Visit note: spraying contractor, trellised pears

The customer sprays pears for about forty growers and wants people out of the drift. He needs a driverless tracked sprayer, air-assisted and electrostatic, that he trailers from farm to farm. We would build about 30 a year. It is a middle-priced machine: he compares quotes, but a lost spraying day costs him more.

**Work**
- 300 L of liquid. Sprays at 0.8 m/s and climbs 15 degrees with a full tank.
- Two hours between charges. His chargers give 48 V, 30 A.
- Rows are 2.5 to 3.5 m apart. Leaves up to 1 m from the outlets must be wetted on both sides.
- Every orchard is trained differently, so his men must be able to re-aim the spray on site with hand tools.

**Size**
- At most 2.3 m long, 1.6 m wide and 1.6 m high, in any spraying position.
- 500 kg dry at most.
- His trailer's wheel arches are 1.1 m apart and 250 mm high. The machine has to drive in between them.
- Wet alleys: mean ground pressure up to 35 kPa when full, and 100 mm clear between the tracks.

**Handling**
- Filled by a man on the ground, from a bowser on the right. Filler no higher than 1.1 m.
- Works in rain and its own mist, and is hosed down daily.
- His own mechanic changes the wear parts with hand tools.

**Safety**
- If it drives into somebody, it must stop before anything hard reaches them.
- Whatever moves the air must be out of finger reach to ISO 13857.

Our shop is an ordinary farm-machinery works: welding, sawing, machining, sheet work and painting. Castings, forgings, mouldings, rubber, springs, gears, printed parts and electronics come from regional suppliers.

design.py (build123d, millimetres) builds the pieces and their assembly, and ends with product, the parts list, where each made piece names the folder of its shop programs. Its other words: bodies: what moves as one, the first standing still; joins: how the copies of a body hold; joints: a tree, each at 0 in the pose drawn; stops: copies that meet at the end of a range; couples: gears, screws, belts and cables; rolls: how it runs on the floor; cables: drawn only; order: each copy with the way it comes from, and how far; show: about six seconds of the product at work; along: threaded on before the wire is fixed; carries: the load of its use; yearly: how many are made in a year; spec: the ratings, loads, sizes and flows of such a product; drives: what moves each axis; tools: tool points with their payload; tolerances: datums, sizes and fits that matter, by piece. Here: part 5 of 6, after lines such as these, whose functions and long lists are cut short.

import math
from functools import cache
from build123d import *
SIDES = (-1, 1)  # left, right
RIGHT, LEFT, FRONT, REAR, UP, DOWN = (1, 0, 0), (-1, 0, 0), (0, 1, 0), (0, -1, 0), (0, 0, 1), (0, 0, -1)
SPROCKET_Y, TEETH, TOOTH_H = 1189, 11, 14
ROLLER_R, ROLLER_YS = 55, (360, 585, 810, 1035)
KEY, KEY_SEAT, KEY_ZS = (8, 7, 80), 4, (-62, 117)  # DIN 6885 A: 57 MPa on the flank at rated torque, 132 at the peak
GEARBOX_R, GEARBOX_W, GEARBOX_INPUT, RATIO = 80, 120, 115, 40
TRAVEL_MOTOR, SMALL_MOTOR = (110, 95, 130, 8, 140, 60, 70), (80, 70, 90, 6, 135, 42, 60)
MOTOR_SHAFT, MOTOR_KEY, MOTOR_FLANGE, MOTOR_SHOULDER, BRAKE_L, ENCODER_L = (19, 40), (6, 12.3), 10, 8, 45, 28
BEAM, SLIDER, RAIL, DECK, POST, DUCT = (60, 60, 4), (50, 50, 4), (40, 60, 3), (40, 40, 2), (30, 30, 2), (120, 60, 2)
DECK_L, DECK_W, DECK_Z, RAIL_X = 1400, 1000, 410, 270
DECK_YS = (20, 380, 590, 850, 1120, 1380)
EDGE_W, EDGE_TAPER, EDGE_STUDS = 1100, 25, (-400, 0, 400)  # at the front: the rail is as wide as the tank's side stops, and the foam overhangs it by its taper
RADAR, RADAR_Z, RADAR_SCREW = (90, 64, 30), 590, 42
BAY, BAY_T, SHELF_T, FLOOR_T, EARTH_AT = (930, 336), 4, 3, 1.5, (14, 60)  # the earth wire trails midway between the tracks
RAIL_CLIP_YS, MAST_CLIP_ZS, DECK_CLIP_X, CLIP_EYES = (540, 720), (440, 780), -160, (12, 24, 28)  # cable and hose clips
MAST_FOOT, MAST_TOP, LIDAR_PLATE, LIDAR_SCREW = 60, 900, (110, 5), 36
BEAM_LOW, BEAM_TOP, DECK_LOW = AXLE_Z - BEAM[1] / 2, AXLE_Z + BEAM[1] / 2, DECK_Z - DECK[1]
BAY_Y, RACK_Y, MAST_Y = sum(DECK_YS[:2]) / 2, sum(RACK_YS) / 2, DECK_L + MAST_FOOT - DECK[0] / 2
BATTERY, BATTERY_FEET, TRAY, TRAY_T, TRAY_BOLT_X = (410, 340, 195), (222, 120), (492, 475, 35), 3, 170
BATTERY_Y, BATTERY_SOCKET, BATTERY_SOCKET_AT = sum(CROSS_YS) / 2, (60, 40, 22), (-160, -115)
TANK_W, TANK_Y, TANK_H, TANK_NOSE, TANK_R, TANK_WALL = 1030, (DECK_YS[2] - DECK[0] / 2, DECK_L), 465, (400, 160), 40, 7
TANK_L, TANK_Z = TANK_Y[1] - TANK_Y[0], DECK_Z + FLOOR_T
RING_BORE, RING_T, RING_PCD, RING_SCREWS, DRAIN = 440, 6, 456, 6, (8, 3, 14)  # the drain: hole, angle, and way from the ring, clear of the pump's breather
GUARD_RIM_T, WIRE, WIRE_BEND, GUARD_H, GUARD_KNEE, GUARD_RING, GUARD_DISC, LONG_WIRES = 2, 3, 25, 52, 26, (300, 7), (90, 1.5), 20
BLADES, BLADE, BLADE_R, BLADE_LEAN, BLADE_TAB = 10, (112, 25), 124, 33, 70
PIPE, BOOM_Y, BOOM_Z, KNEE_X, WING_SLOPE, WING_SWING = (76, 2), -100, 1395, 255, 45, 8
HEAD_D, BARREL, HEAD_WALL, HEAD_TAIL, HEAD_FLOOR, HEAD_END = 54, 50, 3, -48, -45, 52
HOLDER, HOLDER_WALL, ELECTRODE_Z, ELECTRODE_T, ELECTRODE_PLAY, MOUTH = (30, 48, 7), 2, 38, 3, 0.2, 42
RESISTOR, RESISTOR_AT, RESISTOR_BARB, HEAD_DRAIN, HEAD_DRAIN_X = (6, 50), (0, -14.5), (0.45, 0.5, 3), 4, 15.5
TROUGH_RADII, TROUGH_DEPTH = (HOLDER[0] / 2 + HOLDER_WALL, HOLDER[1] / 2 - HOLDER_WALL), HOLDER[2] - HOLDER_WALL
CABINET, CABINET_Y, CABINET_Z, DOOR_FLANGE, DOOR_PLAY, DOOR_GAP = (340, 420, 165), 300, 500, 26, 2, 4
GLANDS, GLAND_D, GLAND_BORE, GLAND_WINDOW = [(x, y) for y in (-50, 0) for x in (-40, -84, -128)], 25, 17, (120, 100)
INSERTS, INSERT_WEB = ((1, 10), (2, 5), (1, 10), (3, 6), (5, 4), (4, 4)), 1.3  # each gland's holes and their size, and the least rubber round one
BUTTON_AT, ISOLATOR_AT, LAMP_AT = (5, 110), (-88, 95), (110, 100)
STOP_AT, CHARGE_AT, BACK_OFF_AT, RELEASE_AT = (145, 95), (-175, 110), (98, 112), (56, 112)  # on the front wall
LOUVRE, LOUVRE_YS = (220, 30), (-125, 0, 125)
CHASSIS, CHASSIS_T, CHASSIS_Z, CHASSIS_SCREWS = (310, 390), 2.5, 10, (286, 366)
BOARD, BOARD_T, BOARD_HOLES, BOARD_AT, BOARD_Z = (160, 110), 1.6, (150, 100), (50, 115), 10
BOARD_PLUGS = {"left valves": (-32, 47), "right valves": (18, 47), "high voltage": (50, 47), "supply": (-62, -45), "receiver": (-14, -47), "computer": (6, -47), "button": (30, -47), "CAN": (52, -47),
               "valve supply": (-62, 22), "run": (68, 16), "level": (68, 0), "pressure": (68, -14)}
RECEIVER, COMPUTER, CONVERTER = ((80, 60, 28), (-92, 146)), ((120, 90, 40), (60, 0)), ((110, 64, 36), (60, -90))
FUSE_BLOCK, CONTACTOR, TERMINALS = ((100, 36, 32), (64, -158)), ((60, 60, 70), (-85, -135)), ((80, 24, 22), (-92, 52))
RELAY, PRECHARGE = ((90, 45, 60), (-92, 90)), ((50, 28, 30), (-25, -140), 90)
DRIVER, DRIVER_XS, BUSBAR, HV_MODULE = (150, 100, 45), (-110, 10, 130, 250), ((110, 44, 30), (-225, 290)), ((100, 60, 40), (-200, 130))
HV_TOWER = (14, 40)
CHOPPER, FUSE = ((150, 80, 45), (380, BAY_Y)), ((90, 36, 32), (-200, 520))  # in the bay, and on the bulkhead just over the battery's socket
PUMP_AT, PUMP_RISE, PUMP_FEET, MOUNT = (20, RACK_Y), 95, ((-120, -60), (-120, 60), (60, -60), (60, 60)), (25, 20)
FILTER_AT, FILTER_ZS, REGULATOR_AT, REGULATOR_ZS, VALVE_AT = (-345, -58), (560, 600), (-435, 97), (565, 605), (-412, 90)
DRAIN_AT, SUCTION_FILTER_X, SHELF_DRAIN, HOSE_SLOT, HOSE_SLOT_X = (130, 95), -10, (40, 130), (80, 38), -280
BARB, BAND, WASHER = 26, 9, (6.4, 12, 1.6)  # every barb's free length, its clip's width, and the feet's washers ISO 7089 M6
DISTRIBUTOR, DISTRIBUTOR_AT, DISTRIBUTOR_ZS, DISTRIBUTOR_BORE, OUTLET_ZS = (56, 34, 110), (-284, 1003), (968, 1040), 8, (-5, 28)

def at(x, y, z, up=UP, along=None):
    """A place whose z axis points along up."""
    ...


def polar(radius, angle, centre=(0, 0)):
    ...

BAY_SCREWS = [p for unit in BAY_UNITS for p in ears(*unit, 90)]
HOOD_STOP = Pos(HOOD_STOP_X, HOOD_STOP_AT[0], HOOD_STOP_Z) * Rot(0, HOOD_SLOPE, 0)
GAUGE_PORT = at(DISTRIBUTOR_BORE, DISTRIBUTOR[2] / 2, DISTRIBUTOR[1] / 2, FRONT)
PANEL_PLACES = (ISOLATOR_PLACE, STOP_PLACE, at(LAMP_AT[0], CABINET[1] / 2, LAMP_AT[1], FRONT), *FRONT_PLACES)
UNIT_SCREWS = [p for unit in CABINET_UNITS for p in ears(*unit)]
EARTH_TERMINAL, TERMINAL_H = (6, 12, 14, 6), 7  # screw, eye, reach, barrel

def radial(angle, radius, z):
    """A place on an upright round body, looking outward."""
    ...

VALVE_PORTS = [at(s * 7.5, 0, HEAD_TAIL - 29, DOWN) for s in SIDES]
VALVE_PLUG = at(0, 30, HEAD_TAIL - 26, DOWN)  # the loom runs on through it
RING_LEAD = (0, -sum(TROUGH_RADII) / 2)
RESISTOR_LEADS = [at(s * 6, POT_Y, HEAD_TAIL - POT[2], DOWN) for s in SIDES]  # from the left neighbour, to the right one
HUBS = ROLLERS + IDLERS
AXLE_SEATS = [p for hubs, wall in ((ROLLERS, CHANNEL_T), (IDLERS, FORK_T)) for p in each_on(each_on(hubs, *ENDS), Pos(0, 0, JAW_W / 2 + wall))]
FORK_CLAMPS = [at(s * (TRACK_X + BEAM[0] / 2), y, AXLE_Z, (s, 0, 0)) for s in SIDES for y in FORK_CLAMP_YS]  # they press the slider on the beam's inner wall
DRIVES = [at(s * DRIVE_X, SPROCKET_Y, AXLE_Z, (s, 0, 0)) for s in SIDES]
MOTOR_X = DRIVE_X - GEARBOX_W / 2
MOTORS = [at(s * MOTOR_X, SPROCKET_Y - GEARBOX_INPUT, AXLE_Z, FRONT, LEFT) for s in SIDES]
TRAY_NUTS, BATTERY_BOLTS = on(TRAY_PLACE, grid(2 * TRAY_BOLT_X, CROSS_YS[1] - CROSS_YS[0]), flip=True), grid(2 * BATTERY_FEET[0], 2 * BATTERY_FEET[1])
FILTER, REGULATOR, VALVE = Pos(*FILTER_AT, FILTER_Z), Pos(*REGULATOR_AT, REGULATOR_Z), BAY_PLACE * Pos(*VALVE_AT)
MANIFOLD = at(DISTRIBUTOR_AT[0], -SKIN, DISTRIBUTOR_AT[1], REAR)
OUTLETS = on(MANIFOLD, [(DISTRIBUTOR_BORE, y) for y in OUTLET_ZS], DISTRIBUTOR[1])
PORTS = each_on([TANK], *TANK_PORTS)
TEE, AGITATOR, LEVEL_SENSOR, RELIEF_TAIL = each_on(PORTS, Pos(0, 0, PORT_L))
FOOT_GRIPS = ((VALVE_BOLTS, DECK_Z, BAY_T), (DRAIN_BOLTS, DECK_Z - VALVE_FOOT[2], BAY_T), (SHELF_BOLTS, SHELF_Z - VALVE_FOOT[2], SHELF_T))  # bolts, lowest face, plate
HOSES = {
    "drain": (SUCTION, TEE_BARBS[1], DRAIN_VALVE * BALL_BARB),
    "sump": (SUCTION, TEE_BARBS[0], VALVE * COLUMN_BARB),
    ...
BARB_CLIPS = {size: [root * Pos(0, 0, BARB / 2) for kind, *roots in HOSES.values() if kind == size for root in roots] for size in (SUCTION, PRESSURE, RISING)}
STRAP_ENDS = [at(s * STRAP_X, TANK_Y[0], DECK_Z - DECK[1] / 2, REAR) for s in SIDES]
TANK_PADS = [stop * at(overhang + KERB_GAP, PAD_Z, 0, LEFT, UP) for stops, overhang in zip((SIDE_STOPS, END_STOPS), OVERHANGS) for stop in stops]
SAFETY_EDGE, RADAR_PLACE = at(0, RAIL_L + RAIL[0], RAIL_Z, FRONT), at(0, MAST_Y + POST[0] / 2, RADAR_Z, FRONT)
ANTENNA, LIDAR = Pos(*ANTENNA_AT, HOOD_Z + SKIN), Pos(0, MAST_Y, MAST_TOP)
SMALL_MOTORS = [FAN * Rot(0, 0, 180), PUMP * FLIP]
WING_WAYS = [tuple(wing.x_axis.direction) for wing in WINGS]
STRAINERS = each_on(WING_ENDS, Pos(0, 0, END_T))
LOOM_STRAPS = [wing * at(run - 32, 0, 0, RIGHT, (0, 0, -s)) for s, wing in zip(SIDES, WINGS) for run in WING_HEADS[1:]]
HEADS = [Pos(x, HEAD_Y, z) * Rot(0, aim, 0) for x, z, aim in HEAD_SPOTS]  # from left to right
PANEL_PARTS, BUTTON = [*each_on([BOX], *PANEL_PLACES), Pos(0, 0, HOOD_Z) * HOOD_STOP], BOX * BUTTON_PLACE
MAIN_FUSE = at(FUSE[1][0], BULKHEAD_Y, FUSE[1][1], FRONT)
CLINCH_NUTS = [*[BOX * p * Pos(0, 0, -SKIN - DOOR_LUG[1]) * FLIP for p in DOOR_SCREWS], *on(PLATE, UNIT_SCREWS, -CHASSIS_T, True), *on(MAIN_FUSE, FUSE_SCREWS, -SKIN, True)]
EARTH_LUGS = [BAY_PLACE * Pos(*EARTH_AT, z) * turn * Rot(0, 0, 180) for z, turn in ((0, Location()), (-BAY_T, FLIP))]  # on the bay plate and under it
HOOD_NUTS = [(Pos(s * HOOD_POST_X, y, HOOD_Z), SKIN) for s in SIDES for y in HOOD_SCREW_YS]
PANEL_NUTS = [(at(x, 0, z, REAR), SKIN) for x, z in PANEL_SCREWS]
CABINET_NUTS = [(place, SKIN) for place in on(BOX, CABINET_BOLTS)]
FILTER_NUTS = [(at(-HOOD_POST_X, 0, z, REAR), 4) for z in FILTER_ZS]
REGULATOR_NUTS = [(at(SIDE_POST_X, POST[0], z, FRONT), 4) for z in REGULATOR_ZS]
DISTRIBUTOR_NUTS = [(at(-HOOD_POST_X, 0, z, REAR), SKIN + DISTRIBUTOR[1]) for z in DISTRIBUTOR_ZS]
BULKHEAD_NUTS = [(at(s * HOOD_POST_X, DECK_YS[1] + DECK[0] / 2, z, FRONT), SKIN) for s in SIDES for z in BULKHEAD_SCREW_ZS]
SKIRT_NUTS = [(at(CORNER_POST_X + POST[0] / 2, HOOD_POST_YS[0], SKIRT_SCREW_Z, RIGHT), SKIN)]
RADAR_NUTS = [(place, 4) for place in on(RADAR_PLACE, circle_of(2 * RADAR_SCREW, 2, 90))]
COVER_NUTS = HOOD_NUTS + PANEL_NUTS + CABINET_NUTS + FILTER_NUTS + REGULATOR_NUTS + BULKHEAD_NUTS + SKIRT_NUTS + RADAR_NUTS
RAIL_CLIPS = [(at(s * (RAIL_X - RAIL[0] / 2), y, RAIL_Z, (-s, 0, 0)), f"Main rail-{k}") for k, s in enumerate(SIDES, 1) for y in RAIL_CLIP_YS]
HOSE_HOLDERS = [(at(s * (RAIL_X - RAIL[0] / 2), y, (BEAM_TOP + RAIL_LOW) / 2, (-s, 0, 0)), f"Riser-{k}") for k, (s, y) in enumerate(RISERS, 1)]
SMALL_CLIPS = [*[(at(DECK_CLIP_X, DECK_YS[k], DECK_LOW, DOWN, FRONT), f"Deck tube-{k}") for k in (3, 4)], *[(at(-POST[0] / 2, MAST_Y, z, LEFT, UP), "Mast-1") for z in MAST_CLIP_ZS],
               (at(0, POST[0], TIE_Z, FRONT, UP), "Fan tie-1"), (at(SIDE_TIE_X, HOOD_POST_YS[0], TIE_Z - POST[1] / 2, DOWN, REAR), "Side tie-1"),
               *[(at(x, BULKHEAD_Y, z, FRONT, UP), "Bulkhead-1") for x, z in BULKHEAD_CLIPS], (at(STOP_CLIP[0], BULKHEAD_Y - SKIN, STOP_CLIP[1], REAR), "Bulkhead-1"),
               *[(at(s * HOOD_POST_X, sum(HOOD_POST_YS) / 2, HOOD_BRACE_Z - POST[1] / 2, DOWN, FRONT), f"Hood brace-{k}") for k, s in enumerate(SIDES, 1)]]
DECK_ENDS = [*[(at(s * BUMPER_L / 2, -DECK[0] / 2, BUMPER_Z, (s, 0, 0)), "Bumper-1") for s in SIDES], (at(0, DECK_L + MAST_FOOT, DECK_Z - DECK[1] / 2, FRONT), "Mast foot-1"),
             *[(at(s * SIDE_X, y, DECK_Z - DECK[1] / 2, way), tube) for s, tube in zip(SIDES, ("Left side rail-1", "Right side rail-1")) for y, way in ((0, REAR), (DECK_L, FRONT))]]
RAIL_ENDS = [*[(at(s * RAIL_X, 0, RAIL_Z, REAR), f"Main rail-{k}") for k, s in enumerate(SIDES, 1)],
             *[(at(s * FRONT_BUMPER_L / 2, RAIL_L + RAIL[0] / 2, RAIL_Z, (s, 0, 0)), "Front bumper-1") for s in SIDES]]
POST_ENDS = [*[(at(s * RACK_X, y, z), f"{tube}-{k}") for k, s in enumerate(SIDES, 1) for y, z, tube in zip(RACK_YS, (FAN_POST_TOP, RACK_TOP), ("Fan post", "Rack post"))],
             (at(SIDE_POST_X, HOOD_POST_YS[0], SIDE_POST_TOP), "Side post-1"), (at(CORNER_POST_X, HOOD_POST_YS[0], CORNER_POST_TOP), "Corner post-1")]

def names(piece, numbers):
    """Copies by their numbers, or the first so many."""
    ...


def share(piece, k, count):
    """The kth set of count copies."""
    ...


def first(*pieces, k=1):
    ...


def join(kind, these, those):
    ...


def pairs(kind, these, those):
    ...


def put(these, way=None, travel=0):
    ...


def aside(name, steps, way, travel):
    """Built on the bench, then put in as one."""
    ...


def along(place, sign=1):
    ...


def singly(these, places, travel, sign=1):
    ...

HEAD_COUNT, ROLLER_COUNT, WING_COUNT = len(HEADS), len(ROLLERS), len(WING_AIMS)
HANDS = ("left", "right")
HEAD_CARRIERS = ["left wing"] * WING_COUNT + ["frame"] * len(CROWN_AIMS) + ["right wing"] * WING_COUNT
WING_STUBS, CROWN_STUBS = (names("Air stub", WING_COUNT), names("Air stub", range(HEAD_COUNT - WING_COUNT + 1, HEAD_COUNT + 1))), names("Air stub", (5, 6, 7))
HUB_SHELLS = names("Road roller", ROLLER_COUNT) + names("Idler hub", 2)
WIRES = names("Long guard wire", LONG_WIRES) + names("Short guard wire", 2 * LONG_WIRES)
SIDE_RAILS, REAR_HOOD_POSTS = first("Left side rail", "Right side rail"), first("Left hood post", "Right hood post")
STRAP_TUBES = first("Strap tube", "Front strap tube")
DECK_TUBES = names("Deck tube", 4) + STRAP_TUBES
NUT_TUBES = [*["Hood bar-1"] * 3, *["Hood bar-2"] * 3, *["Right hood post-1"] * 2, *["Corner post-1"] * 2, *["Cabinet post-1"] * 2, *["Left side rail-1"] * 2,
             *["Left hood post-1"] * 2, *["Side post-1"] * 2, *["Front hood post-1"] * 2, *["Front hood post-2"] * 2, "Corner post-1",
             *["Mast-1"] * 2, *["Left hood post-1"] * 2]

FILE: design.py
PLUGS = [(names(piece, len(ends)), ends) for piece, ends in (("Deck plug", DECK_ENDS), ("Rail plug", RAIL_ENDS), ("Post plug", POST_ENDS))]
CABLE_CLIPS = [(names(piece, len(ends)), ends) for piece, ends in (("Cable clip", SMALL_CLIPS), ("Large cable clip", RAIL_CLIPS), ("Hose holder", HOSE_HOLDERS))]
DOOR_CLINCHES, PLATE_CLINCHES, FUSE_CLINCHES = (names("Clinch nut", len(CLINCH_NUTS))[part] for part in (slice(4), slice(4, -2), slice(-2, None)))

# Frame, fan housing and boom: MAG welds. Impeller: TIG. Guard: resistance welds. Tank neck and ports: spin welds.
JOINS = [
    *join("weld", names("Track beam", 2), names("Cross member", 2)), *join("weld", names("Main rail", 2) + SIDE_RAILS, DECK_TUBES),
    *join("weld", first("Bumper"), names("Dropper", 2) + names("Fan post", 2)), *join("weld", first("Deck tube"), names("Fan post", 2) + REAR_HOOD_POSTS + first("Bay plate", "Corner post")),
    *join("weld", ["Deck tube-2"], names("Front hood post", 2) + first("Bay plate")), *join("weld", names("Fan post", 2), names("Rack cross bar", 3)),
    *join("weld", names("Rack post", 2), names("Rack cross bar", (4, 5))), *join("weld", first("Pump shelf"), names("Rack cross bar", (2, 4))),
    *join("weld", first("Left side rail"), first("Side post", "Cabinet post")), *join("weld", first("Side tie"), first("Side post", "Left hood post")),
    *join("weld", first("Tank floor"), SIDE_RAILS + STRAP_TUBES), *join("weld", first("Mast foot"), first("Front strap tube", "Mast", "Front bumper")),
    *join("weld", first("Front bumper"), names("Main rail", 2)), *join("weld", first("Front strap tube"), names("Strap lug", 2)), *join("weld", first("Rack eye"), ["Rack cross bar-3"]),
    *pairs("weld", names("Tank strap", 2), names("Strap stud", 2)), *join("weld", first("Cabinet post"), first("Post cap")), *join("weld", first("Cabinet"), names("Door lug", 4)),
    *join("weld", first("Mast"), first("Lidar plate")), *join("weld", first("Fan tie"), REAR_HOOD_POSTS + names("Fan post", 2)),
    *join("weld", first("Fan back plate"), names("Back plate nut", 8)),
    *join("weld", first("Inlet bell"), first("Finger guard")), *pairs("weld", names("Post sleeve", 4), names("Fan post", (1, 2, 1, 2))),
    *join("weld", first("Fan drum"), first("Fan back plate", "Fan scroll", "Fan ring", "Fan duct")), *join("weld", first("Fan duct"), first("Duct flange")),
    *join("weld", first("Boom neck"), first("Neck flange", "Crown pipe")), *join("weld", first("Crown pipe"), CROWN_STUBS),
    *join("weld", first("Impeller disc", "Impeller shroud"), names("Impeller blade", BLADES)),
    *join("weld", first("Guard rim", "Guard ring"), WIRES), *join("weld", first("Guard disc"), WIRES[:LONG_WIRES]), *join("weld", first("Tank"), names("Tank port", len(PORTS)) + first("Filler ring")),
    # Rivet nuts are upset in their holes; the plugs hold by their ribs, which are drawn plain
    *pairs("crimp", names("Rivet nut", len(NUT_TUBES)), NUT_TUBES), *[j for plugs, ends in PLUGS for j in pairs("press", plugs, [tube for _, tube in ends])],
    *[j for clips, ends in CABLE_CLIPS for j in pairs("snap", clips, [host for _, host in ends])],
    *join("press", first("Cabinet"), names("Plate standoff", 4)), *pairs("press", names("Door lug", 4), DOOR_CLINCHES), *join("press", first("Bulkhead"), FUSE_CLINCHES),
    *join("press", first("Mounting plate"), names("Board standoff", 4) + PLATE_CLINCHES),
    *join("glue", first("Cabinet door"), first("Door gasket")), *join("snap", first("Cabinet door"), names("Louvre", len(LOUVRE_YS))),
    *pairs("glue", names("Tank pad", len(TANK_PADS)), names("Side stop", 4) + names("End stop", 4)),
    *pairs("crimp", names("Large rivet nut", 6), names("Cross member", (1, 1, 2, 2)) + names("Strap tube", (1, 1))),
    *[j for host in ("Ring holder", "Induction ring") for j in pairs("glue", names("Ring potting", HEAD_COUNT), names(host, HEAD_COUNT))],
    *pairs("snap", names("Head resistor", HEAD_COUNT), names("Head housing", HEAD_COUNT)),
]
for k in (1, 2):
    JOINS += [
        *join("weld", [f"Track beam-{k}"], first("Roller channel", "Tension lug", "Drive stay", k=k) + share("Beam nut", k, 2)), *pairs("weld", share("Riser", k, 2), names("Cross member", 2)),
        *join("weld", [SIDE_RAILS[k - 1]], share("Side stop", k, 2)), *join("weld", [STRAP_TUBES[k - 1]], share("End stop", k, 2)),
        *join("weld", [f"Main rail-{k}"], share("Riser", k, 2) + first("Drive plate", "Dropper", k=k)), *join("weld", [f"Drive plate-{k}"], ["Cross member-2", f"Drive stay-{k}"]),
        *join("weld", first("Fan post", "Rack post", k=k), share("Rack side bar", k, 3)),
        *join("weld", [REAR_HOOD_POSTS[k - 1], f"Front hood post-{k}"], first("Hood brace", "Hood bar", k=k)),
        *join("weld", [f"Fork bridge-{k}"], [f"Fork slider-{k}", *share("Fork cheek", k, 2)]),
        *join("weld", [f"Wing pipe-{k}"], WING_STUBS[k - 1] + first("Wing lug", "Wing end plate", k=k)),
        *join("press", [f"Bearing housing-{k}"], [f"Drive seal-{k}"]),
        *join("press", [f"Sprocket shaft-{k}"], share("Drive bearing inner ring", k, 2)),
        *join("snap", [f"Sprocket shaft-{k}"], [f"Circlip-{k}"]),  # opened with pliers, it springs into its groove
        *join("weld", [f"Wing lug-{k}"], share("Knee nut", k, 2)), *join("tie", share("Loom strap", k, WING_COUNT - 1), [f"Wing pipe-{k}"]),
        *join("press", [f"Knee hose-{k}"], ["Crown pipe-1", f"Wing pipe-{k}"]),  # stretched over both by hand
        *join("clamp", share("Hose clip", k, 2), [f"Knee hose-{k}"]),
    ]
for k, shell in enumerate(HUB_SHELLS, 1):
    JOINS += join("press", [shell], share("Hub bearing outer ring", k, 2) + share("Hub seal", k, 2))


def bearing(kind, k):
    return first(f"{kind} bearing inner ring", f"{kind} bearing outer ring", k=k)


def hub_steps(k):
    """Inboard bearing, axle, outboard bearing, seals, sleeves."""
    out, inward = along(HUBS[k - 1]), along(HUBS[k - 1], -1)
    return [put([HUB_SHELLS[k - 1]]), put(bearing("Hub", 2 * k - 1), inward, 30), put([f"Axle-{k}"], out, 130), put(bearing("Hub", 2 * k), out, 30),
            *[put([f"{piece}-{n}"], way, 20) for piece in ("Hub seal", "Axle sleeve") for n, way in ((2 * k - 1, inward), (2 * k, out))]]


def axle_bolts(k):
    """The shims go in from the open end of the slots."""
    return [put(share("Axle shim", k, 2), DOWN if k <= ROLLER_COUNT else REAR, 40),
            *[s for piece in ("Axle washer", "Axle bolt, thread lock") for s in singly(share(piece, k, 2), AXLE_SEATS[2 * k - 2:2 * k], 26)]]


def foot_screws(k):
    """Ball valve, drain valve, suction filter."""
    return [put(share("Foot washer", k, 2), UP, 5), put(share("Foot screw", k, 2), UP, 26),
            *[{"put": these, "path": [(0, 0, -14), (0, 60, 0)]} for these in (share("Foot washer", k + len(FOOT_GRIPS), 2), share("Foot nut", k, 2))]]


def cover_screws(nuts):
    start = COVER_NUTS.index(nuts[0]) + 1
    return names("Cover screw, thread lock", range(start, start + len(nuts)))


def running_gear_steps(k):
    out, inward, idler = along(DRIVES[k - 1]), along(DRIVES[k - 1], -1), ROLLER_COUNT + k
    steps = [s for hub in range((k - 1) * len(ROLLER_YS) + 1, k * len(ROLLER_YS) + 1) for s in aside(f"roller {hub}", hub_steps(hub), DOWN, 100) + axle_bolts(hub)]
    wheel = [*hub_steps(idler), put([f"Idler disc-{k}"], inward, 80), put(share("Idler screw", k, 4), inward, 36)]
    fork = [put([f"Fork bridge-{k}"]), put(share("Fork cheek", k, 2), REAR, 20), put([f"Fork slider-{k}"], FRONT, 20), *aside(f"idler {k}", wheel, REAR, 150), *axle_bolts(idler)]
    gearmotor = [put(first("Gearbox case", "Gearbox output", "Gearbox input", k=k)), put(first(*(f"Travel motor {p}" for p in ("stator", "rotor", "brake", "encoder")), k=k), REAR, 45),
                 put(share("Travel motor screw", k, 4), REAR, 26)]
    housing = [put([f"Bearing housing-{k}"]), put(bearing("Drive", 2 * k), out, 30), put([f"Sprocket shaft-{k}"], inward, 170), put(bearing("Drive", 2 * k - 1), inward, 140),
               put([f"Circlip-{k}"], inward, 125), put([f"Drive seal-{k}"], out, 90), put([f"Key-{2 * k - 1}"], FRONT, 100),
               {"put": [f"Key-{2 * k}"], "path": [(0, KEY_SEAT + 0.3, 0), (100 * out[0], 0, 0)]}]
    clamps = [s for n in (2 * k - 1, 2 * k) for s in aside(f"fork clamp {n}", [put([f"Fork clamp screw-{n}"]), put([f"Fork clamp lock nut-{n}"], inward, 22)], out, 14)]
    return [*steps, *aside(f"fork {k}", fork, REAR, 200), *aside(f"tensioner {k}", [put([f"Tension screw-{k}"]), put([f"Tension lock nut-{k}"], REAR, 100)], FRONT, 80), *clamps,
            *aside(f"gearmotor {k}", gearmotor, DOWN, 200), *aside(f"drive shaft {k}", housing, out, 260), put(share("Housing screw", k, 4), out, 41), put([f"Sprocket hub-{k}"], out, 100),
            put([f"Shaft cap-{k}"], out, 10), put([f"Shaft bolt, thread lock-{k}"], out, 31), put([f"Sprocket-{k}"], out, 80), put(share("Sprocket screw", k, 6), out, 36)]


def head_steps(k):
    head = HEADS[k - 1]
    jet, back, across = along(head), along(head, -1), head.x_axis.direction
    nozzle = [put([f"Nozzle stem-{k}"]), put([f"Spray tip-{k}"], jet, 10), put([f"Tip cap-{k}"], jet, 20)]
    ring = [put([f"Ring holder-{k}"]), put([f"Induction ring-{k}"], back, 10), {"put": [f"Ring potting-{k}"], "in_place": "poured"}]
    bench = [put([f"Head housing-{k}"]), *aside(f"nozzle {k}", nozzle, jet, 105), put([f"Solenoid valve-{k}"], back, 15), put([f"Head resistor-{k}"], back, 52),
             *aside(f"ring {k}", ring, jet, 15), put([f"Deflector-{k}"], jet, 20)]
    return [*aside(f"head {k}", bench, REAR, 40), put([f"Head clamp washer-{2 * k - 1}"], across, 5), put([f"Head clamp screw-{k}"], across, 41),
            put([f"Head clamp washer-{2 * k}"], -across, 12), {"put": [f"Head clamp nut-{k}"], "path": [tuple(across * -21), (0, -120, 0)]}]


def wing_steps(k):
    way = WING_WAYS[k - 1]
    wing = [put([f"Wing lug-{k}"]), put(share("Knee nut", k, 2), REAR, 10), put([f"Wing pipe-{k}"], REAR, 30), put(WING_STUBS[k - 1], REAR, 20), put([f"Wing end plate-{k}"], way, 20),
            put([f"Flushing strainer-{k}"], way, 20), put(share("Strainer screw, thread lock", k, 2), way, 13), {"put": share("Loom strap", k, WING_COUNT - 1), "in_place": "tied"}]
    return [put([f"Knee hose-{k}"], (SIDES[k - 1], 0, 0), 40), *aside(f"wing {k}", wing, way, 140), put(share("Knee washer", k, 2), FRONT, 20), put(share("Knee bolt", k, 2), FRONT, 31),
            {"put": share("Hose clip", k, 2), "in_place": "opened"}]


FRAME_STEPS = [
    put(first("Track beam")), put(names("Cross member", 2), RIGHT, 20), put(["Track beam-2"], RIGHT, 20), put(names("Roller channel", 2), DOWN, 20), put(names("Tension lug", 2), UP, 20),
    *singly(names("Beam nut", len(FORK_CLAMPS)), FORK_CLAMPS, 10),
    put(names("Riser", 4), UP, 20), put(names("Main rail", 2), UP, 20), put(names("Drive plate", 2), DOWN, 200), put(names("Drive stay", 2), UP, 80), put(DECK_TUBES, UP, 20),
    put(SIDE_RAILS, UP, 50), put(names("Dropper", 2), DOWN, 20), put(first("Bumper"), REAR, 20), put(names("Fan post", 2), REAR, 50), put(names("Post sleeve", 4), REAR, 32),
    put(names("Rack cross bar", 3), REAR, 40),
    put(names("Rack side bar", 6), REAR, 20), put(names("Rack post", 2), REAR, 20), put(names("Rack cross bar", (4, 5)), REAR, 40), put(first("Pump shelf"), REAR, 260),
    put(first("Bay plate", "Tank floor"), UP, 20),
    *[put(share(piece, k, 2), way, 20) for piece, ways in (("Side stop", (LEFT, RIGHT)), ("End stop", (REAR, FRONT))) for k, way in enumerate(ways, 1)],
    put(REAR_HOOD_POSTS + names("Front hood post", 2) + first("Corner post", "Side post", "Cabinet post"), UP, 20),
    put(names("Hood brace", 2), UP, 260), put(first("Side tie", "Fan tie"), UP, 240), put(names("Hood bar", 2), UP, 20), put(first("Mast foot"), FRONT, 20), put(first("Mast"), UP, 20),
    put(first("Lidar plate"), UP, 20), put(first("Front bumper"), FRONT, 20), put(names("Strap lug", 2), DOWN, 20), put(first("Rack eye", "Post cap"), UP, 20),
    *singly(names("Rivet nut", len(NUT_TUBES)), [place for place, _ in COVER_NUTS + DISTRIBUTOR_NUTS], 15), *singly(names("Large rivet nut", 6), TRAY_NUTS + STRAP_ENDS, 15),
]
BAY_STEPS = [
    put(names("Travel driver", 2) + names("Small motor driver", 2) + first("Busbar", "High-voltage module", "Brake chopper"), UP, 20), put(first("Ball valve", "Valve lever"), UP, 20),
    put(names("Bay screw, nylon patch", len(BAY_SCREWS)), UP, 11), *foot_screws(1), put(first("Hose grommet"), UP, 10),
    *[s for clips, ends in CABLE_CLIPS[1:] for s in singly(clips, [place for place, _ in ends], 15)],
]
LIQUID_STEPS = [
    put(first("Drain valve", "Drain lever"), DOWN, 20), *foot_screws(2), put(first("Drain cap"), DOWN, 14), put(first("Suction filter"), DOWN, 20), *foot_screws(3),
    put(first("Earth lug"), UP, 10), put(first("Earth screw"), UP, 17), put(["Earth lug-2"], DOWN, 15), put(first("Earth nut"), DOWN, 15),
    put(first("Regulator body", "Regulator cap", "Pressure gauge"), FRONT, 30), put(cover_screws(REGULATOR_NUTS), FRONT, 17),
    put(first("Filter head", "Filter bowl"), REAR, 30), put(cover_screws(FILTER_NUTS), REAR, 17),
    put(names("Rubber mount", 4), UP, 13), put(names("Mount nut", 4), DOWN, 12),
    *aside("pump", [put(first("Pump case", "Pump crank")), put(first("Small motor stator", "Small motor rotor", k=2), RIGHT, 45), put(names("Pump motor screw", 4), RIGHT, 21)], REAR, 260),
    put(names("Pump foot screw", 4), UP, 17), put(first("Pump breather"), UP, 12),
    *aside("bulkhead", [put(first("Bulkhead")), put(FUSE_CLINCHES, REAR, 5)], FRONT, 20), put(cover_screws(BULKHEAD_NUTS), FRONT, 17),
    put(first("Main fuse"), FRONT, 20), put(names("Unit screw, thread lock", len(UNIT_SCREWS) + 2)[-2:], FRONT, 11),
    *[s for plugs, ends in PLUGS + CABLE_CLIPS[:1] for s in singly(plugs, [place for place, _ in ends], 15)],
    {"group": "tank", "steps": [put(first("Tank")), *singly(names("Tank port", len(PORTS)), PORTS, 10), put(first("Filler ring", "Fill screen", "Tank lid"), UP, 200),
                                put(first("Sump tee"), DOWN, 15), put(first("Agitator"), REAR, 135), put(first("Relief tail"), REAR, 15), put(first("Level sensor"), UP, 25)]},
    {"put": ["@tank"], "path": [(0, 0, 150), (1100, 0, 0)]}, put(names("Tank pad", len(TANK_PADS)), UP, 70),
    *[s for k in (1, 2) for s in aside(f"strap {k}", [put([f"Tank strap-{k}"]), put([f"Strap stud-{k}"], FRONT, 10)], UP, 560)],
    put(names("Strap bolt, thread lock", 2), REAR, 21), put(names("Strap washer", 2), DOWN, 30), put(names("Strap nut", 2), DOWN, 30),
]
FAN_STEPS = [
    *aside("fan", [
        put(first("Fan back plate")), put(names("Back plate nut", 8), REAR, 10), put(first("Fan drum"), REAR, 20), put(first("Fan scroll"), REAR, 170), put(first("Fan ring"), REAR, 20),
        put(first("Fan duct"), UP, 20), put(first("Duct flange"), UP, 20),
        put(first("Small motor stator", "Small motor rotor"), FRONT, 45), put(names("Fan motor screw", 4), FRONT, 17),
        *aside("impeller", [put(first("Impeller disc")), put(names("Impeller blade", BLADES), REAR, 10), put(first("Impeller shroud"), REAR, 10), put(first("Fan hub"), FRONT, 30),
                            put(names("Impeller screw, thread lock", 4), REAR, 17)], REAR, 200),
        put(first("Hub cap"), REAR, 10), put(first("Hub screw, thread lock"), REAR, 21), *aside("bell", [put(first("Inlet bell")), put(first("Finger guard"), REAR, 90)], REAR, 90),
        *aside("guard", [put(first("Guard rim")), put(WIRES, REAR, 20), put(first("Guard ring", "Guard disc"), REAR, 20)], REAR, 20),
        put(names("Guard screw, thread lock", RING_SCREWS), REAR, 60)], REAR, 200),
    put(names("Fan bolt", 4), FRONT, 46), put(first("Boom yoke"), FRONT, 20), put(names("Yoke bolt", 4), FRONT, 26), put(first("Duct gasket"), UP, 10), put(names("Gasket washer", 4), UP, 10),
    *aside("crown", [put(first("Crown pipe")), put(CROWN_STUBS, REAR, 20), put(first("Boom neck"), DOWN, 20), put(first("Neck flange"), DOWN, 20)], UP, 100),
    put(names("Neck screw, thread lock", 4), UP, 17), *wing_steps(1), *wing_steps(2), *[s for k in range(1, HEAD_COUNT + 1) for s in head_steps(k)],
]
CABINET_STEPS = [
    *aside("cabinet", [put(first("Cabinet")), put(names("Door lug", 4), LEFT, 40), put(names("Plate standoff", 4), RIGHT, 12),
                       *[{"put": share("Clinch nut", k, 2), "path": [(5, 0, 0), (0, 0, -30 * wall), (-30, 0, 0)]} for k, wall in enumerate(SIDES, 1)],
                       put(names("Cable gland", len(GLANDS)), RIGHT, 12), put(names("Gland nut", len(GLANDS)), LEFT, 12),
                       put(first("Cabinet safety edge"), FRONT, 15), put(names("Edge nut", len(EDGE_STUDS) + 4)[-4:], REAR, 12)], LEFT, 60),
    put(cover_screws(CABINET_NUTS), LEFT, 17),
    *aside("mounting plate", [put(first("Mounting plate")), put(names("Board standoff", 4) + PLATE_CLINCHES, RIGHT, 12),
                              put(first("Receiver", "Computer", "Converter", "Fuse block", "Contactor", "Terminal strip", "Stop relay", "Precharge module", "Control board"), LEFT, 20),
                              put(names("Unit screw, thread lock", len(UNIT_SCREWS)) + names("Board screw", 4), LEFT, 11)], LEFT, 170),
    put(names("Plate screw, thread lock", 4), LEFT, 11),
    *singly(first("Isolator", "Emergency stop button", "Signal lamp", "Charging socket", "Back-off button", "Brake release button"), PANEL_PARTS[:-1], 50),
    *singly(names("Panel nut", len(PANEL_PLACES)), PANEL_PARTS[:-1], 48, -1),
    put(first("Start button"), REAR, 25), put(["Thin nut-2"], FRONT, 26),
    *aside("door", [put(first("Cabinet door")), put(first("Door gasket"), RIGHT, 30), put(names("Louvre", len(LOUVRE_YS)), LEFT, 12)], LEFT, 40),
    put(names("Door washer", 4), LEFT, 5), put(names("Door screw", 4), LEFT, 11),
]
PANEL_STEPS = [
    put(first("Right rear panel", "Right leg", "Left rear panel"), REAR, 300), put(cover_screws(PANEL_NUTS), REAR, 17),
    *aside("distributor", [put(first("Distributor")), put(first("Inlet tail"), DOWN, 15), put(names("Outlet fitting", len(OUTLET_ZS)), REAR, 12),
                           put(first("Pressure sensor"), UP, 12)], REAR, 300),
    put(names("Distributor washer", 2), REAR, 10), put(names("Distributor screw, thread lock", 2), REAR, 51),
]
HOOD_STEPS = [
    {"group": "hood", "steps": [put(first("Hood")), put(first("Antenna"), UP, 16), put(first("Thin nut"), DOWN, 16),
                                put(["Emergency stop button-2"], along(HOOD_STOP), 42), put([f"Panel nut-{len(PANEL_PARTS)}"], along(HOOD_STOP, -1), 42)]},
    {"put": ["@hood"], "path": [(0, 10, 0), (0, 0, 400)]}, put(cover_screws(HOOD_NUTS), UP, 17), put(cover_screws(SKIRT_NUTS), RIGHT, 17),
    put(first("Obstacle radar"), FRONT, 20), put(cover_screws(RADAR_NUTS), FRONT, 17), put(first("Safety edge"), FRONT, 55), put(names("Edge nut", len(EDGE_STUDS)), REAR, 12),
    put(first("Lidar"), UP, 20), put(names("Lidar screw, thread lock", 2), DOWN, 17),
]
ORDER = [
    *FRAME_STEPS, *BAY_STEPS, *running_gear_steps(1), *running_gear_steps(2),
    {"put": names("Rubber track", 2), "in_place": "wound"},  # endless: levered on from the side with the idler slid in, then tensioned
    # The machine stands on trestles for this; later the battery is changed with the tracks on 150 mm ramps.
    *aside("battery", [put(first("Battery tray")), put(first("Battery"), UP, 20), put(names("Battery bolt", 4), UP, 26), put(names("Battery nut", 4), DOWN, 22)], DOWN, 260),
    put(names("Tray bolt, thread lock", 4), DOWN, 21), *LIQUID_STEPS, *CABINET_STEPS, *PANEL_STEPS,
    *[s for kind, places in zip(("Suction", "Pressure", "Rising"), BARB_CLIPS.values()) for s in singly(names(f"{kind} hose clip", len(places)), places, BARB)],  # each with its hose
    *FAN_STEPS, *HOOD_STEPS,
]


def end(place, z=0, sign=1, body="frame"):
    """A cable's point on the z axis of a place, running along that axis or against it."""
    return [body, tuple(round(v, 1) for v in (place * Pos(0, 0, z)).position), along(place, sign)]


def via(x, y, z, way, body="frame"):
    return [body, (x, y, z), way]


def inside(x, y, z, way):
    """A point in the cabinet's own frame."""
    return via(-DECK_W / 2 - z, CABINET_Y - x, CABINET_Z + y, (-way[2], -way[0], way[1]))


def cable(d, finish, *through):
    return {"d": d, "finish": finish, "through": list(through)}


def hose(name, finish, *between):
    """Pushed over a barb at each end."""
    size, start, stop = HOSES[name]
    return cable(size[1], finish, end(start, 1), end(start, BARB), *between, end(stop, BARB, -1), end(stop, 1, -1))


def held(k):
    """Aft through the hose holders of one side."""
    return [end(clip * at(0, 0, 2 + CLIP_EYES[2] / 2, LEFT), z) for clip, _ in HOSE_HOLDERS[2 * k - 2:2 * k][::-1] for z in (-10, 10)]


def terminal(unit, dx=0, dy=0):
    return (unit[1][0] + dx, unit[1][1] + dy, CHASSIS_Z + CHASSIS_T + unit[0][2])


def socket(name):
    return (BOARD_AT[0] + BOARD_PLUGS[name][0], BOARD_AT[1] + BOARD_PLUGS[name][1], BOARD_TOP)


def jumper(d, finish, start, stop, top=None):
    """An arch from one unit's top to another's."""
    run = (stop[0] - start[0], stop[1] - start[1], 0)
    top = top or min(max(start[2], stop[2]) + math.hypot(*run) / 2, 130)
    return cable(d, finish, inside(*start, UP), inside(start[0] + run[0] / 2, start[1] + run[1] / 2, top, run), inside(*stop, DOWN))


def lead_out(start, k, n=0, top=None):
    """From a unit's top over to gland k, and out by the nth hole of its insert."""
    count, d = INSERTS[k]
    x, y = polar(((GLAND_BORE - d) / 2 - INSERT_WEB) * (count > 1), 360 * n / count - 90, GLANDS[k])
    run = (x - start[0], y - start[1], 0)
    return [inside(*start, UP), inside(start[0] + run[0] / 2, start[1] + run[1] / 2, top or 95 + 25 * (start[2] > 60), run), *[inside(x, y, z, DOWN) for z in (16, -32)]]


def way_stud(k):
    """On the fuse block: minus, charging, battery, precharge, converter, isolator."""
    return terminal(FUSE_BLOCK, (k - 2.5) * FUSE_BLOCK[0][0] / 6)


def loop(d, finish, k, leave, enter, slack):
    """From head k to its right neighbour, long enough for both to swing apart. slack: how far it hangs inward and aft, on a wing, over a knee and on the crown."""
    a, b = (end(HEADS[n - 1] * place, 0, sign, f"head {n}") for n, place, sign in ((k, leave, 1), (k + 1, enter, -1)))
    sag, aft = slack[(k in (4, 7)) + 2 * (k in (5, 6))]
    run = Vector(b[1]) - Vector(a[1])
    low = Vector(a[1]) + run / 2 + Vector(run.Z, 0, -run.X).normalized() * sag + Vector(REAR) * aft
    return cable(d, finish, a, via(*(round(v, 1) for v in low), tuple(run.normalized()), HEAD_CARRIERS[k]), b)


def ring_lead(k):
    """From the resistor's top through the potting to the ring; its bow lets the holder be lifted to unplug it."""
    head, body = HEADS[k - 1], f"head {k}"
    return cable(3, HOSE, end(head * Pos(*RESISTOR_AT), HEAD_TAIL + RESISTOR[1], 1, body), end(head * Pos(8, -17), 20, 1, body),
                 *[end(head * Pos(*RING_LEAD), ELECTRODE_Z + z, 1, body) for z in (-1, TROUGH_DEPTH - ELECTRODE_T)])


def clipped(clip, eye, across=0, out=0):
    """Through a cable clip's eye."""
    return end(clip[0] * at(0, across, 2 + CLIP_EYES[eye] / 2 + out, RIGHT))


def along_rail(k, up, out):
    """Forward through the clips on a main rail."""
    return [clipped(clip, 1, -SIDES[k - 1] * up, out) for clip in RAIL_CLIPS[2 * k - 2:2 * k]]


def to_front(n, up, out):
    """The nth of the three leads that run side by side along the left rail and under the deck."""
    across, away = polar(3, 120 * n)
    return [via(-246 + out, 486, 420, (0.1, 0.2, -1)), *along_rail(1, up, out), *[clipped(clip, 0, across, away) for clip in SMALL_CLIPS[:2]]]


def to_mast(x):
    """Up between the deck and the front bumper."""
    return [via(x - 10, DECK_YS[-1], DECK_LOW - 16, (0.2, 1, 0)), via(x, DECK_L + 14, DECK_LOW + 15, (0.2, 0.3, 1))]


def chain(d, out, into, rise, reach):
    """From each driver to the next."""
    return [cable(d, LEAD, via(a + out, DRIVER_ENDS[0], DRIVER_Z + rise, REAR), via((a + out + b + into) / 2, DRIVER_ENDS[0] - reach, DRIVER_Z + rise, RIGHT),
                  via(b + into, DRIVER_ENDS[0], DRIVER_Z + rise, FRONT)) for a, b in zip(DRIVER_XS, DRIVER_XS[1:])]


def wing_loom(k):
    """Through the straps' eyes to the wing's last valve."""
    side, wing, head = SIDES[k - 1], f"{HANDS[k - 1]} wing", (1, HEAD_COUNT)[k - 1]
    eyes = [end(strap * Pos(PIPE[0] / 2 + 7.4, 0), z, 1, wing) for strap in LOOM_STRAPS[3 * k - 3:3 * k] for z in (-12, 12)]
    return [*eyes, via(side * 560, -135, 955, (-side, -0.8, -0.4), wing), via(side * 480, -175, 975, (-0.2 * side, -0.3, 1), wing), end(HEADS[head - 1] * VALVE_PLUG, 0, -1, f"head {head}")]


HOSE, TUBE, LEAD, RED, EARTH = "#16245c rubber", "#2a62c0 plastic", "black rubber", "red plastic", "green plastic"
DRIVER_Z, DRIVER_ENDS, STUD_Z = DECK_Z + BAY_T + 22, (BAY_Y - DRIVER[0] / 2, BAY_Y + DRIVER[0] / 2), DECK_Z + BAY_T + BUSBAR[0][2]
BOARD_TOP, HV_TOP, BATTERY_SOCKET_Z = CHASSIS_Z + BOARD_Z + BOARD_T + 9, DECK_Z + BAY_T + HV_MODULE[0][2], BEAM_LOW + BATTERY[2] + BATTERY_SOCKET[2]
BATTERY_POLES = [via(BATTERY_SOCKET_AT[0] + s * BATTERY_SOCKET[0] / 4, BATTERY_Y + BATTERY_SOCKET_AT[1], BATTERY_SOCKET_Z, UP) for s in SIDES]  # plus, minus
TUBE_SLACK, LOOM_SLACK, LEAD_SLACK = ((70, 0), (70, 0), (45, 35)), ((80, 0), (72, 0), (48, 30)), ((85, 0), (65, 10), (35, 55))
STRAINER_PORTS = [[end(strainer * at(-30, 0, 30, way), 38, 1, f"{hand} wing") for way in (FRONT, REAR)] for strainer, hand in zip(STRAINERS, HANDS)]
STRAINER_PORTS = [sorted(ports, key=lambda port: port[1][1]) for ports in STRAINER_PORTS]  # outlet aft, inlet forward

# Rails
#   48 V plus: battery, 100 Ah, 150 A fuse 0.2 m from its socket, fuse block, isolator, contactor, busbar; 25 mm2, 110 A with all four motors at their rated load.
#   The minus goes straight to the busbar, and from there by 6 mm2 to the fuse block. From the busbar and the fuse block on, each cable holds both poles.
#   Fuse block: before the isolator the charging socket (40 A, 6 mm2); after it the converter (10 A, 1.5 mm2) and the precharge module (5 A, 1 mm2).
#   The brake chopper on the busbar takes what the motors give back while the contactor is open or the battery is full.
#   24 V: converter, 10 A, to the terminal strip; 1.5 mm2: computer with lidar and radar, receiver, control board, valves (2.3 A), high-voltage module, brakes (1.2 A), coil, lamp.
#   5 V and 3.3 V: regulators on the control board, 0.2 A.
#   7 kV: high-voltage module, 0.5 mA, by its sealed connector and one potted harness with no other joint, and in each head through 100 MOhm to the ring.
#   Every plug in the spray lies behind a resistor, where a leak takes 0.07 mA at most; only a cut harness ends the charging of all heads.
#   Its return, the frame and the liquid (by the brass regulator) meet at the earth screw, and a wire trails to the ground.
# Loads
#   Travel motors, 36 A, 85 A peak: a servo driver each, 6 mm2 motor cable with the brake pair; the encoder has its own shielded cable to the driver.
#   Fan and pump motors, 19 A, 45 A peak: a driver each, 2.5 mm2 with the Hall pairs. All four drivers hang on the control board's CAN bus.
#   Valves: outputs 1 to 11 of the control board, by a loom to each wing's tip and on from valve to valve. Output 12 powers the high-voltage module.
#   Lidar and radar: computer. Antenna: receiver. Computer and receiver: serial ports of the control board. Level and pressure sensors: its two 4 to 20 mA inputs.
#   Start button: an input of the board, and the stop relay's reset. Signal lamp: beside the contactor's coil.
# Stop circuit
#   The stop relay has three inputs of two channels each. A, never muted: both stop buttons and the brake release button's NC contacts, in series.
#   B: both safety edges, in series. C: the back-off button. The board's run output feeds the relay, so the remote control, the computer and the board's watchdog
#   can drop it too. Start closes all three contacts, but only if A and B are closed and the contactor's mirror contact shows it open.
#   Contact 1: the enable line to all four drivers, which feeds their safe torque off inputs and the brakes; the brakes close whatever the busbar carries.
#   Contact 2: the precharge module, which closes the contactor once the busbar is at 90 %. Contact 3: the board's supply for valves and high voltage.
#   Backing off: holding C mutes B for 5 s at most and closes contacts 1 and 2 alone. The relay's status output tells the computer, which then only reverses, at 0.1 m/s.
#   Pushing or towing: while the brake release button is held, A is open, so no motor has torque, and its NO contact feeds 24 V from the terminal strip
#   to both travel drivers' release inputs, with no need of relay, board or computer. Both buttons are on the cabinet's front wall, which moves away from whoever holds them.
# A cable of several cores is drawn as one, and ends at the face of its unit or plug
CABLES = [
    # Liquid: sump, drain; ball valve, suction filter, pump, regulator with its agitator and its relief return, line filter, distributor, both ends of the ring main
    hose("drain", LEAD, via(165, 940, 305, (1, -0.9, -0.2)), *held(2)),

    hose("sump", LEAD, via(-165, 940, 305, (-1, -0.9, -0.2)), *held(1), via(-165, 195, 325, (0.1, -1, 0.45)), via(HOSE_SLOT_X, VALVE_AT[1], DECK_Z + BAY_T / 2, (-1, -0.08, 0.7))),
    hose("valve", LEAD, via(-250, 5, 463, (0.1, -1, -0.4)), via(-160, -77, 432, RIGHT)),
    hose("suction", LEAD, via(-175, -173, 432, LEFT), via(-256, -149, 509, (0, 0.3, 1)), via(-175, RACK_Y, 586, RIGHT)),
    hose("delivery", LEAD, via(-247, -15, 615, (0, 1, -0.2))),
    hose("agitator", LEAD, via(-440, 385, 565, (0.15, 1, -0.4))),
    hose("relief", LEAD, via(-420, 290, 612, (0, 1, 0.3)), via(-392, 395, 715, (0.35, 0.4, 1))),
    hose("filter", "#b5642a rubber"),
    hose("rising", HOSE, via(-278, -50, 790, (0.1, 0.1, 1))),
    cable(8, TUBE, end(OUTLETS[0], 24), via(-350, -170, 1005, (-1, 0, -0.2)), via(-450, -120, 968, (-1, 1, -0.2)), via(-585, -18, 985, LEFT, "left wing"), [*STRAINER_PORTS[0][1][:2], REAR]),
    cable(8, TUBE, end(OUTLETS[1], 24), via(-295, -130, 1100, (0, -0.4, 1)), via(-195, -160, 1215, (1, 0, 0.9)), via(0, -168, 1284, RIGHT), via(235, -160, 1190, (0.8, 0, -1)),
          via(335, -160, 1060, (0.7, 0, -1)), via(460, -140, 938, (1, 0.6, -0.2)), via(580, -18, 980, RIGHT, "right wing"), [*STRAINER_PORTS[1][1][:2], REAR]),
    *[cable(8, TUBE, ports[0], via(side * 542, -212, 932, (-side, 0.1, 0.6), f"{hand} wing"), end(HEADS[head - 1] * VALVE_PORTS[side > 0], 0, -1, f"head {head}"))
      for ports, side, hand, head in zip(STRAINER_PORTS, SIDES, HANDS, (1, HEAD_COUNT))],
    *[loop(8, TUBE, k, VALVE_PORTS[1], VALVE_PORTS[0], TUBE_SLACK) for k in range(1, HEAD_COUNT)],
    # Valve looms and the high-voltage leads
    *[loop(5, LEAD, k, VALVE_PLUG, VALVE_PLUG, LOOM_SLACK) for k in range(1, HEAD_COUNT) if k != 6],
    *[loop(3, HOSE, k, RESISTOR_LEADS[1], RESISTOR_LEADS[0], LEAD_SLACK) for k in range(1, HEAD_COUNT)], *map(ring_lead, range(1, HEAD_COUNT + 1)),
    cable(3, HOSE, via(*HV_MODULE[1], HV_TOP + HV_TOWER[1], UP), via(-250, 20, 720, (0, -0.6, 1)), via(-310, -150, 940, (-0.4, -0.5, 1)),
          via(-410, -235, 975, (-1, 0, 0)), end(HEADS[0] * RESISTOR_LEADS[0], 0, -1, "head 1")),
    cable(6, LEAD, *lead_out(socket("left valves"), 3, 1, 110), via(-396, 330, 590, (0.1, -0.9, 1)), clipped(SMALL_CLIPS[5], 0, 3), via(-350, -85, 1060, (0.2, -0.1, 1)),
          via(-305, -100, 1240, (-0.5, 0, 1)), *wing_loom(1)),
    cable(6, LEAD, *lead_out(socket("right valves"), 3, 2, 125), via(-386, 336, 590, (0.1, -0.9, 1)), clipped(SMALL_CLIPS[5], 0, -3), via(-325, -75, 1075, (0.4, 0, 1)),
          via(-170, -52, 1240, (1, 0, 0.7)), via(0, -50, 1284, RIGHT), via(240, -90, 1300, RIGHT), *wing_loom(2)),
    # 48 V
    cable(10, RED, BATTERY_POLES[0], via(-177, 475, 480, UP), end(MAIN_FUSE * Pos(FUSE[0][0] / 4, 0), FUSE[0][2], -1)),
    cable(10, RED, *lead_out(way_stud(2), 2, 0, 135), via(-360, 455, 455, (1, 0.45, 0.2)), via(-270, 490, 505, (1, 0.2, 0.4)), end(MAIN_FUSE * Pos(-FUSE[0][0] / 4, 0), FUSE[0][2], -1)),
    cable(10, LEAD, BATTERY_POLES[1], via(-152, 408, 446, (-0.3, -1, 0)), via(-205, 345, 480, (-0.5, -1, 0.2)), via(BUSBAR[1][0], BUSBAR[1][1] + 14, STUD_Z, DOWN)),
    cable(6, LEAD, *lead_out(way_stud(0), 3, 0, 100), via(-380, 320, 492, (1, -0.35, 0)), via(-275, 300, 488, RIGHT), via(BUSBAR[1][0] - 4, BUSBAR[1][1] + 14, STUD_Z, DOWN)),
    cable(9, RED, inside(30 - CABINET[0] / 2, *CHARGE_AT, RIGHT), inside(-10, -178, 100, (1, 0.1, -0.4)), inside(*way_stud(1), DOWN)),
    cable(10, RED, inside(*way_stud(2), UP), inside(62, -120, 98, (0.4, 1, 0.1)), inside(CABINET[0] / 2 - 45, *ISOLATOR_AT, RIGHT)),
    cable(10, RED, inside(CABINET[0] / 2 - 38, ISOLATOR_AT[0] - 11, ISOLATOR_AT[1], REAR), inside(*way_stud(5), DOWN)),
    cable(10, RED, inside(CABINET[0] / 2 - 38, ISOLATOR_AT[0], ISOLATOR_AT[1] + 11, UP), inside(30, -100, 152, LEFT), inside(*terminal(CONTACTOR, 15), DOWN)),
    cable(10, RED, *lead_out(terminal(CONTACTOR, -15), 0, 0, 125), via(-370, 340, 462, (1, -0.2, 0.3)), via(-280, 331, 495, RIGHT), via(BUSBAR[1][0], BUSBAR[1][1] + 41, STUD_Z, DOWN)),
    *[cable(d, LEAD, via(BUSBAR[1][0] + 4 * side, BUSBAR[1][1] - dy, STUD_Z, UP), via(x - 75, 332, 500 + 13 * n, (1, 0.4, -0.25)), via(x - 30, DRIVER_ENDS[1], DRIVER_Z, REAR))
      for n, (x, d, dy, side) in enumerate(zip((*DRIVER_XS, CHOPPER[1][0] + 30), (12, 12, 9, 9, 9), (14, 41, 14, 41, 45), (1, 1, -1, -1, 0)))],
    # Earth
    cable(3, EARTH, end(EARTH_LUGS[0] * Pos(EARTH_TERMINAL[2], 0), TERMINAL_H), via(-120, 145, 505, (-1, 0.4, 0)), via(HV_MODULE[1][0] - 18, HV_MODULE[1][1] + 30, HV_TOP, DOWN)),
    cable(3, EARTH, end(EARTH_LUGS[0] * Pos(EARTH_TERMINAL[2], 0), TERMINAL_H), via(-200, 175, 550, (-1, 0.2, 0.1)), end(REGULATOR * radial(45, 31, -14), 0, -1)),
    cable(3, "blackened steel", end(EARTH_LUGS[1] * Pos(EARTH_TERMINAL[2], 0), TERMINAL_H), via(0, EARTH_AT[1] + 83, 70, (0, 0.1, -1)), via(0, EARTH_AT[1] + 55, 1.5, REAR)),  # in the grass
    # Motors and encoders
    *[cable(12, LEAD, via(x + 30, DRIVER_ENDS[1], DRIVER_Z, FRONT), via(s * 110, 405, DRIVER_Z - 12, (s, 1, -0.1)), via(s * 222, 440, 385, (0.5 * s, 0.5, -1)), *along_rail(k, -5.5, 0),
            via(s * 232, 860, 318, (0, 1, -0.3)), via(s * MOTOR_X, SPROCKET_Y - GEARBOX_INPUT - TRAVEL_MOTOR[4] + 10, 262, FRONT)) for k, (s, x) in enumerate(zip(SIDES, DRIVER_XS), 1)],
    *[cable(6, LEAD, via(x + 14, DRIVER_ENDS[1], DRIVER_Z, FRONT), via(s * 110, 420, DRIVER_Z - 2, (s, 1, -0.1)), via(s * 218, 455, 392, (0.5 * s, 0.5, -1)), *along_rail(k, 2, -8),
            via(s * 243, 820, 318, (0, 1, -0.5)), via(s * 250, 868, 285, (0, 0.6, -1)), end(MOTORS[k - 1] * at(0, 0, -TRAVEL_MOTOR[4] - BRAKE_L - 13, FRONT), 50, -1))
      for k, (s, x) in enumerate(zip(SIDES, DRIVER_XS), 1)],
    cable(9, LEAD, via(DRIVER_XS[2] - 30, DRIVER_ENDS[0], DRIVER_Z, REAR), via(90, 62, 520, UP), clipped(SMALL_CLIPS[4], 0),
          end(SMALL_MOTORS[0] * at(0, 0, 40 - SMALL_MOTOR[4], FRONT), 62, -1)),
    cable(9, LEAD, via(DRIVER_XS[3] - 30, DRIVER_ENDS[0], DRIVER_Z, REAR), via(160, 40, 505, (-0.6, -1, 0.8)), via(PUMP_AT[0] + 108, RACK_Y + 14, 556, REAR)),
    # Signals
    cable(5, LEAD, *lead_out(socket("CAN"), 1, 0), via(-400, 335, 432, (0.6, -1, 0)), via(-290, 165, 480, (1, -1, 0.2)), via(-170, 70, 470, RIGHT),
          via(DRIVER_XS[0] + 15, DRIVER_ENDS[0], DRIVER_Z, FRONT)),
    *chain(5, 32, 15, 0, 55),
    cable(4, LEAD, *lead_out(socket("high voltage"), 4, 1, 140), via(-360, 325, 520, (1, -1, 0)), via(HV_MODULE[1][0], HV_MODULE[1][1] + 30, HV_TOP, DOWN)),
    cable(4, LEAD, *lead_out(socket("pressure"), 4, 3, 85), via(-368, 372, 560, (0.5, -0.3, 1)), via(-302, 290, 770, (0, -0.6, 1)), clipped(SMALL_CLIPS[9], 0, 2.5)[:2] + [REAR],
          via(-262, 110, 805, (0.5, -1, 0.3)), via(-245, 20, 870, (0.2, -1, 0.7)), via(-240, -14, 960, UP), via(-228, -16, 1090, UP), via(-250, -18, 1140, LEFT), end(MANIFOLD * GAUGE_PORT, 48, -1)),
    cable(4, LEAD, *lead_out(socket("level"), 5, 1, 120), via(-350, 420, 545, (1, 0, 0.6)), *[clipped(clip, 0, 2.5) for clip in SMALL_CLIPS[6:8]],
          via(-120, 470, 1010, (0.2, 1, -0.2)), via(-30, 720, TANK_Z + TANK_H + 3, FRONT), end(LEVEL_SENSOR * at(0, 0, 26, REAR), 34, -1)),
    cable(4, LEAD, *lead_out(terminal(RECEIVER), 5, 2, 140), via(-355, 425, 552, (1, 0, 0.6)), *[clipped(clip, 0, -2.5) for clip in SMALL_CLIPS[6:8]], end(ANTENNA, -14)),
    cable(5, LEAD, *lead_out(terminal(COMPUTER, -40, -8), 1, 1), via(-370, 425, 478, (1, 0.6, 0.1)), *to_front(0, 8, -3), *to_mast(-44),
          *[clipped(clip, 0, 2.5) for clip in SMALL_CLIPS[2:4]], via(-85, MAST_Y, 885, UP), via(-52, MAST_Y, MAST_TOP + 14, RIGHT)),
    cable(4, LEAD, *lead_out(terminal(COMPUTER, -40, -22), 5, 0, 108), via(-370, 436, 492, (1, 0.3, -0.1)), *to_front(1, 8, 3), *to_mast(-36),
          clipped(SMALL_CLIPS[2], 0, -2.5), end(RADAR_PLACE * at(-28, 0, 15, FRONT), RADAR[1] / 2, -1)),
    # Stop circuit
    cable(4, LEAD, *lead_out(terminal(RELAY, -24, -16), 5, 3), via(-370, 442, 497, (1, 0.3, -0.1)), *to_front(2, 3, 8),
          via(DECK_CLIP_X, 1380, 350, FRONT), end(SAFETY_EDGE * Pos(DECK_CLIP_X, 0), -RAIL[0] - 6)),
    cable(4, LEAD, *lead_out(terminal(RELAY, 12, -16), 4, 2), via(-372, 364, 560, (0.5, -0.3, 1)), via(-330, 130, 760, (0, -0.4, 1)), clipped(SMALL_CLIPS[9], 0, -2.5),
          via(-200, 360, 785, (1, 0.5, 0)), clipped(SMALL_CLIPS[8], 0), via(220, 360, 785, (1, -0.5, 0)), clipped(SMALL_CLIPS[10], 0)[:2] + [REAR],
          via(265, 130, 830, (-0.2, -0.1, 1)), end(PANEL_PARTS[-1], -40)),
    cable(4, LEAD, *lead_out(terminal(RELAY, -12, -16), 4, 0), via(-375, 345, 505, (0.8, -1, 0.1)), via(-300, 215, 505, (1, -1, 0)), via(-175, 85, 470, RIGHT),
          via(DRIVER_XS[0] - 10, DRIVER_ENDS[0], DRIVER_Z - 12, FRONT)),
    *chain(4, 2, -10, -12, 65),
    cable(4, RED, inside(*terminal(RELAY, 0, 16), UP), inside(-100, 132, 98, (-0.6, 1, 0)), inside(40 - CABINET[0] / 2, *STOP_AT, LEFT)),
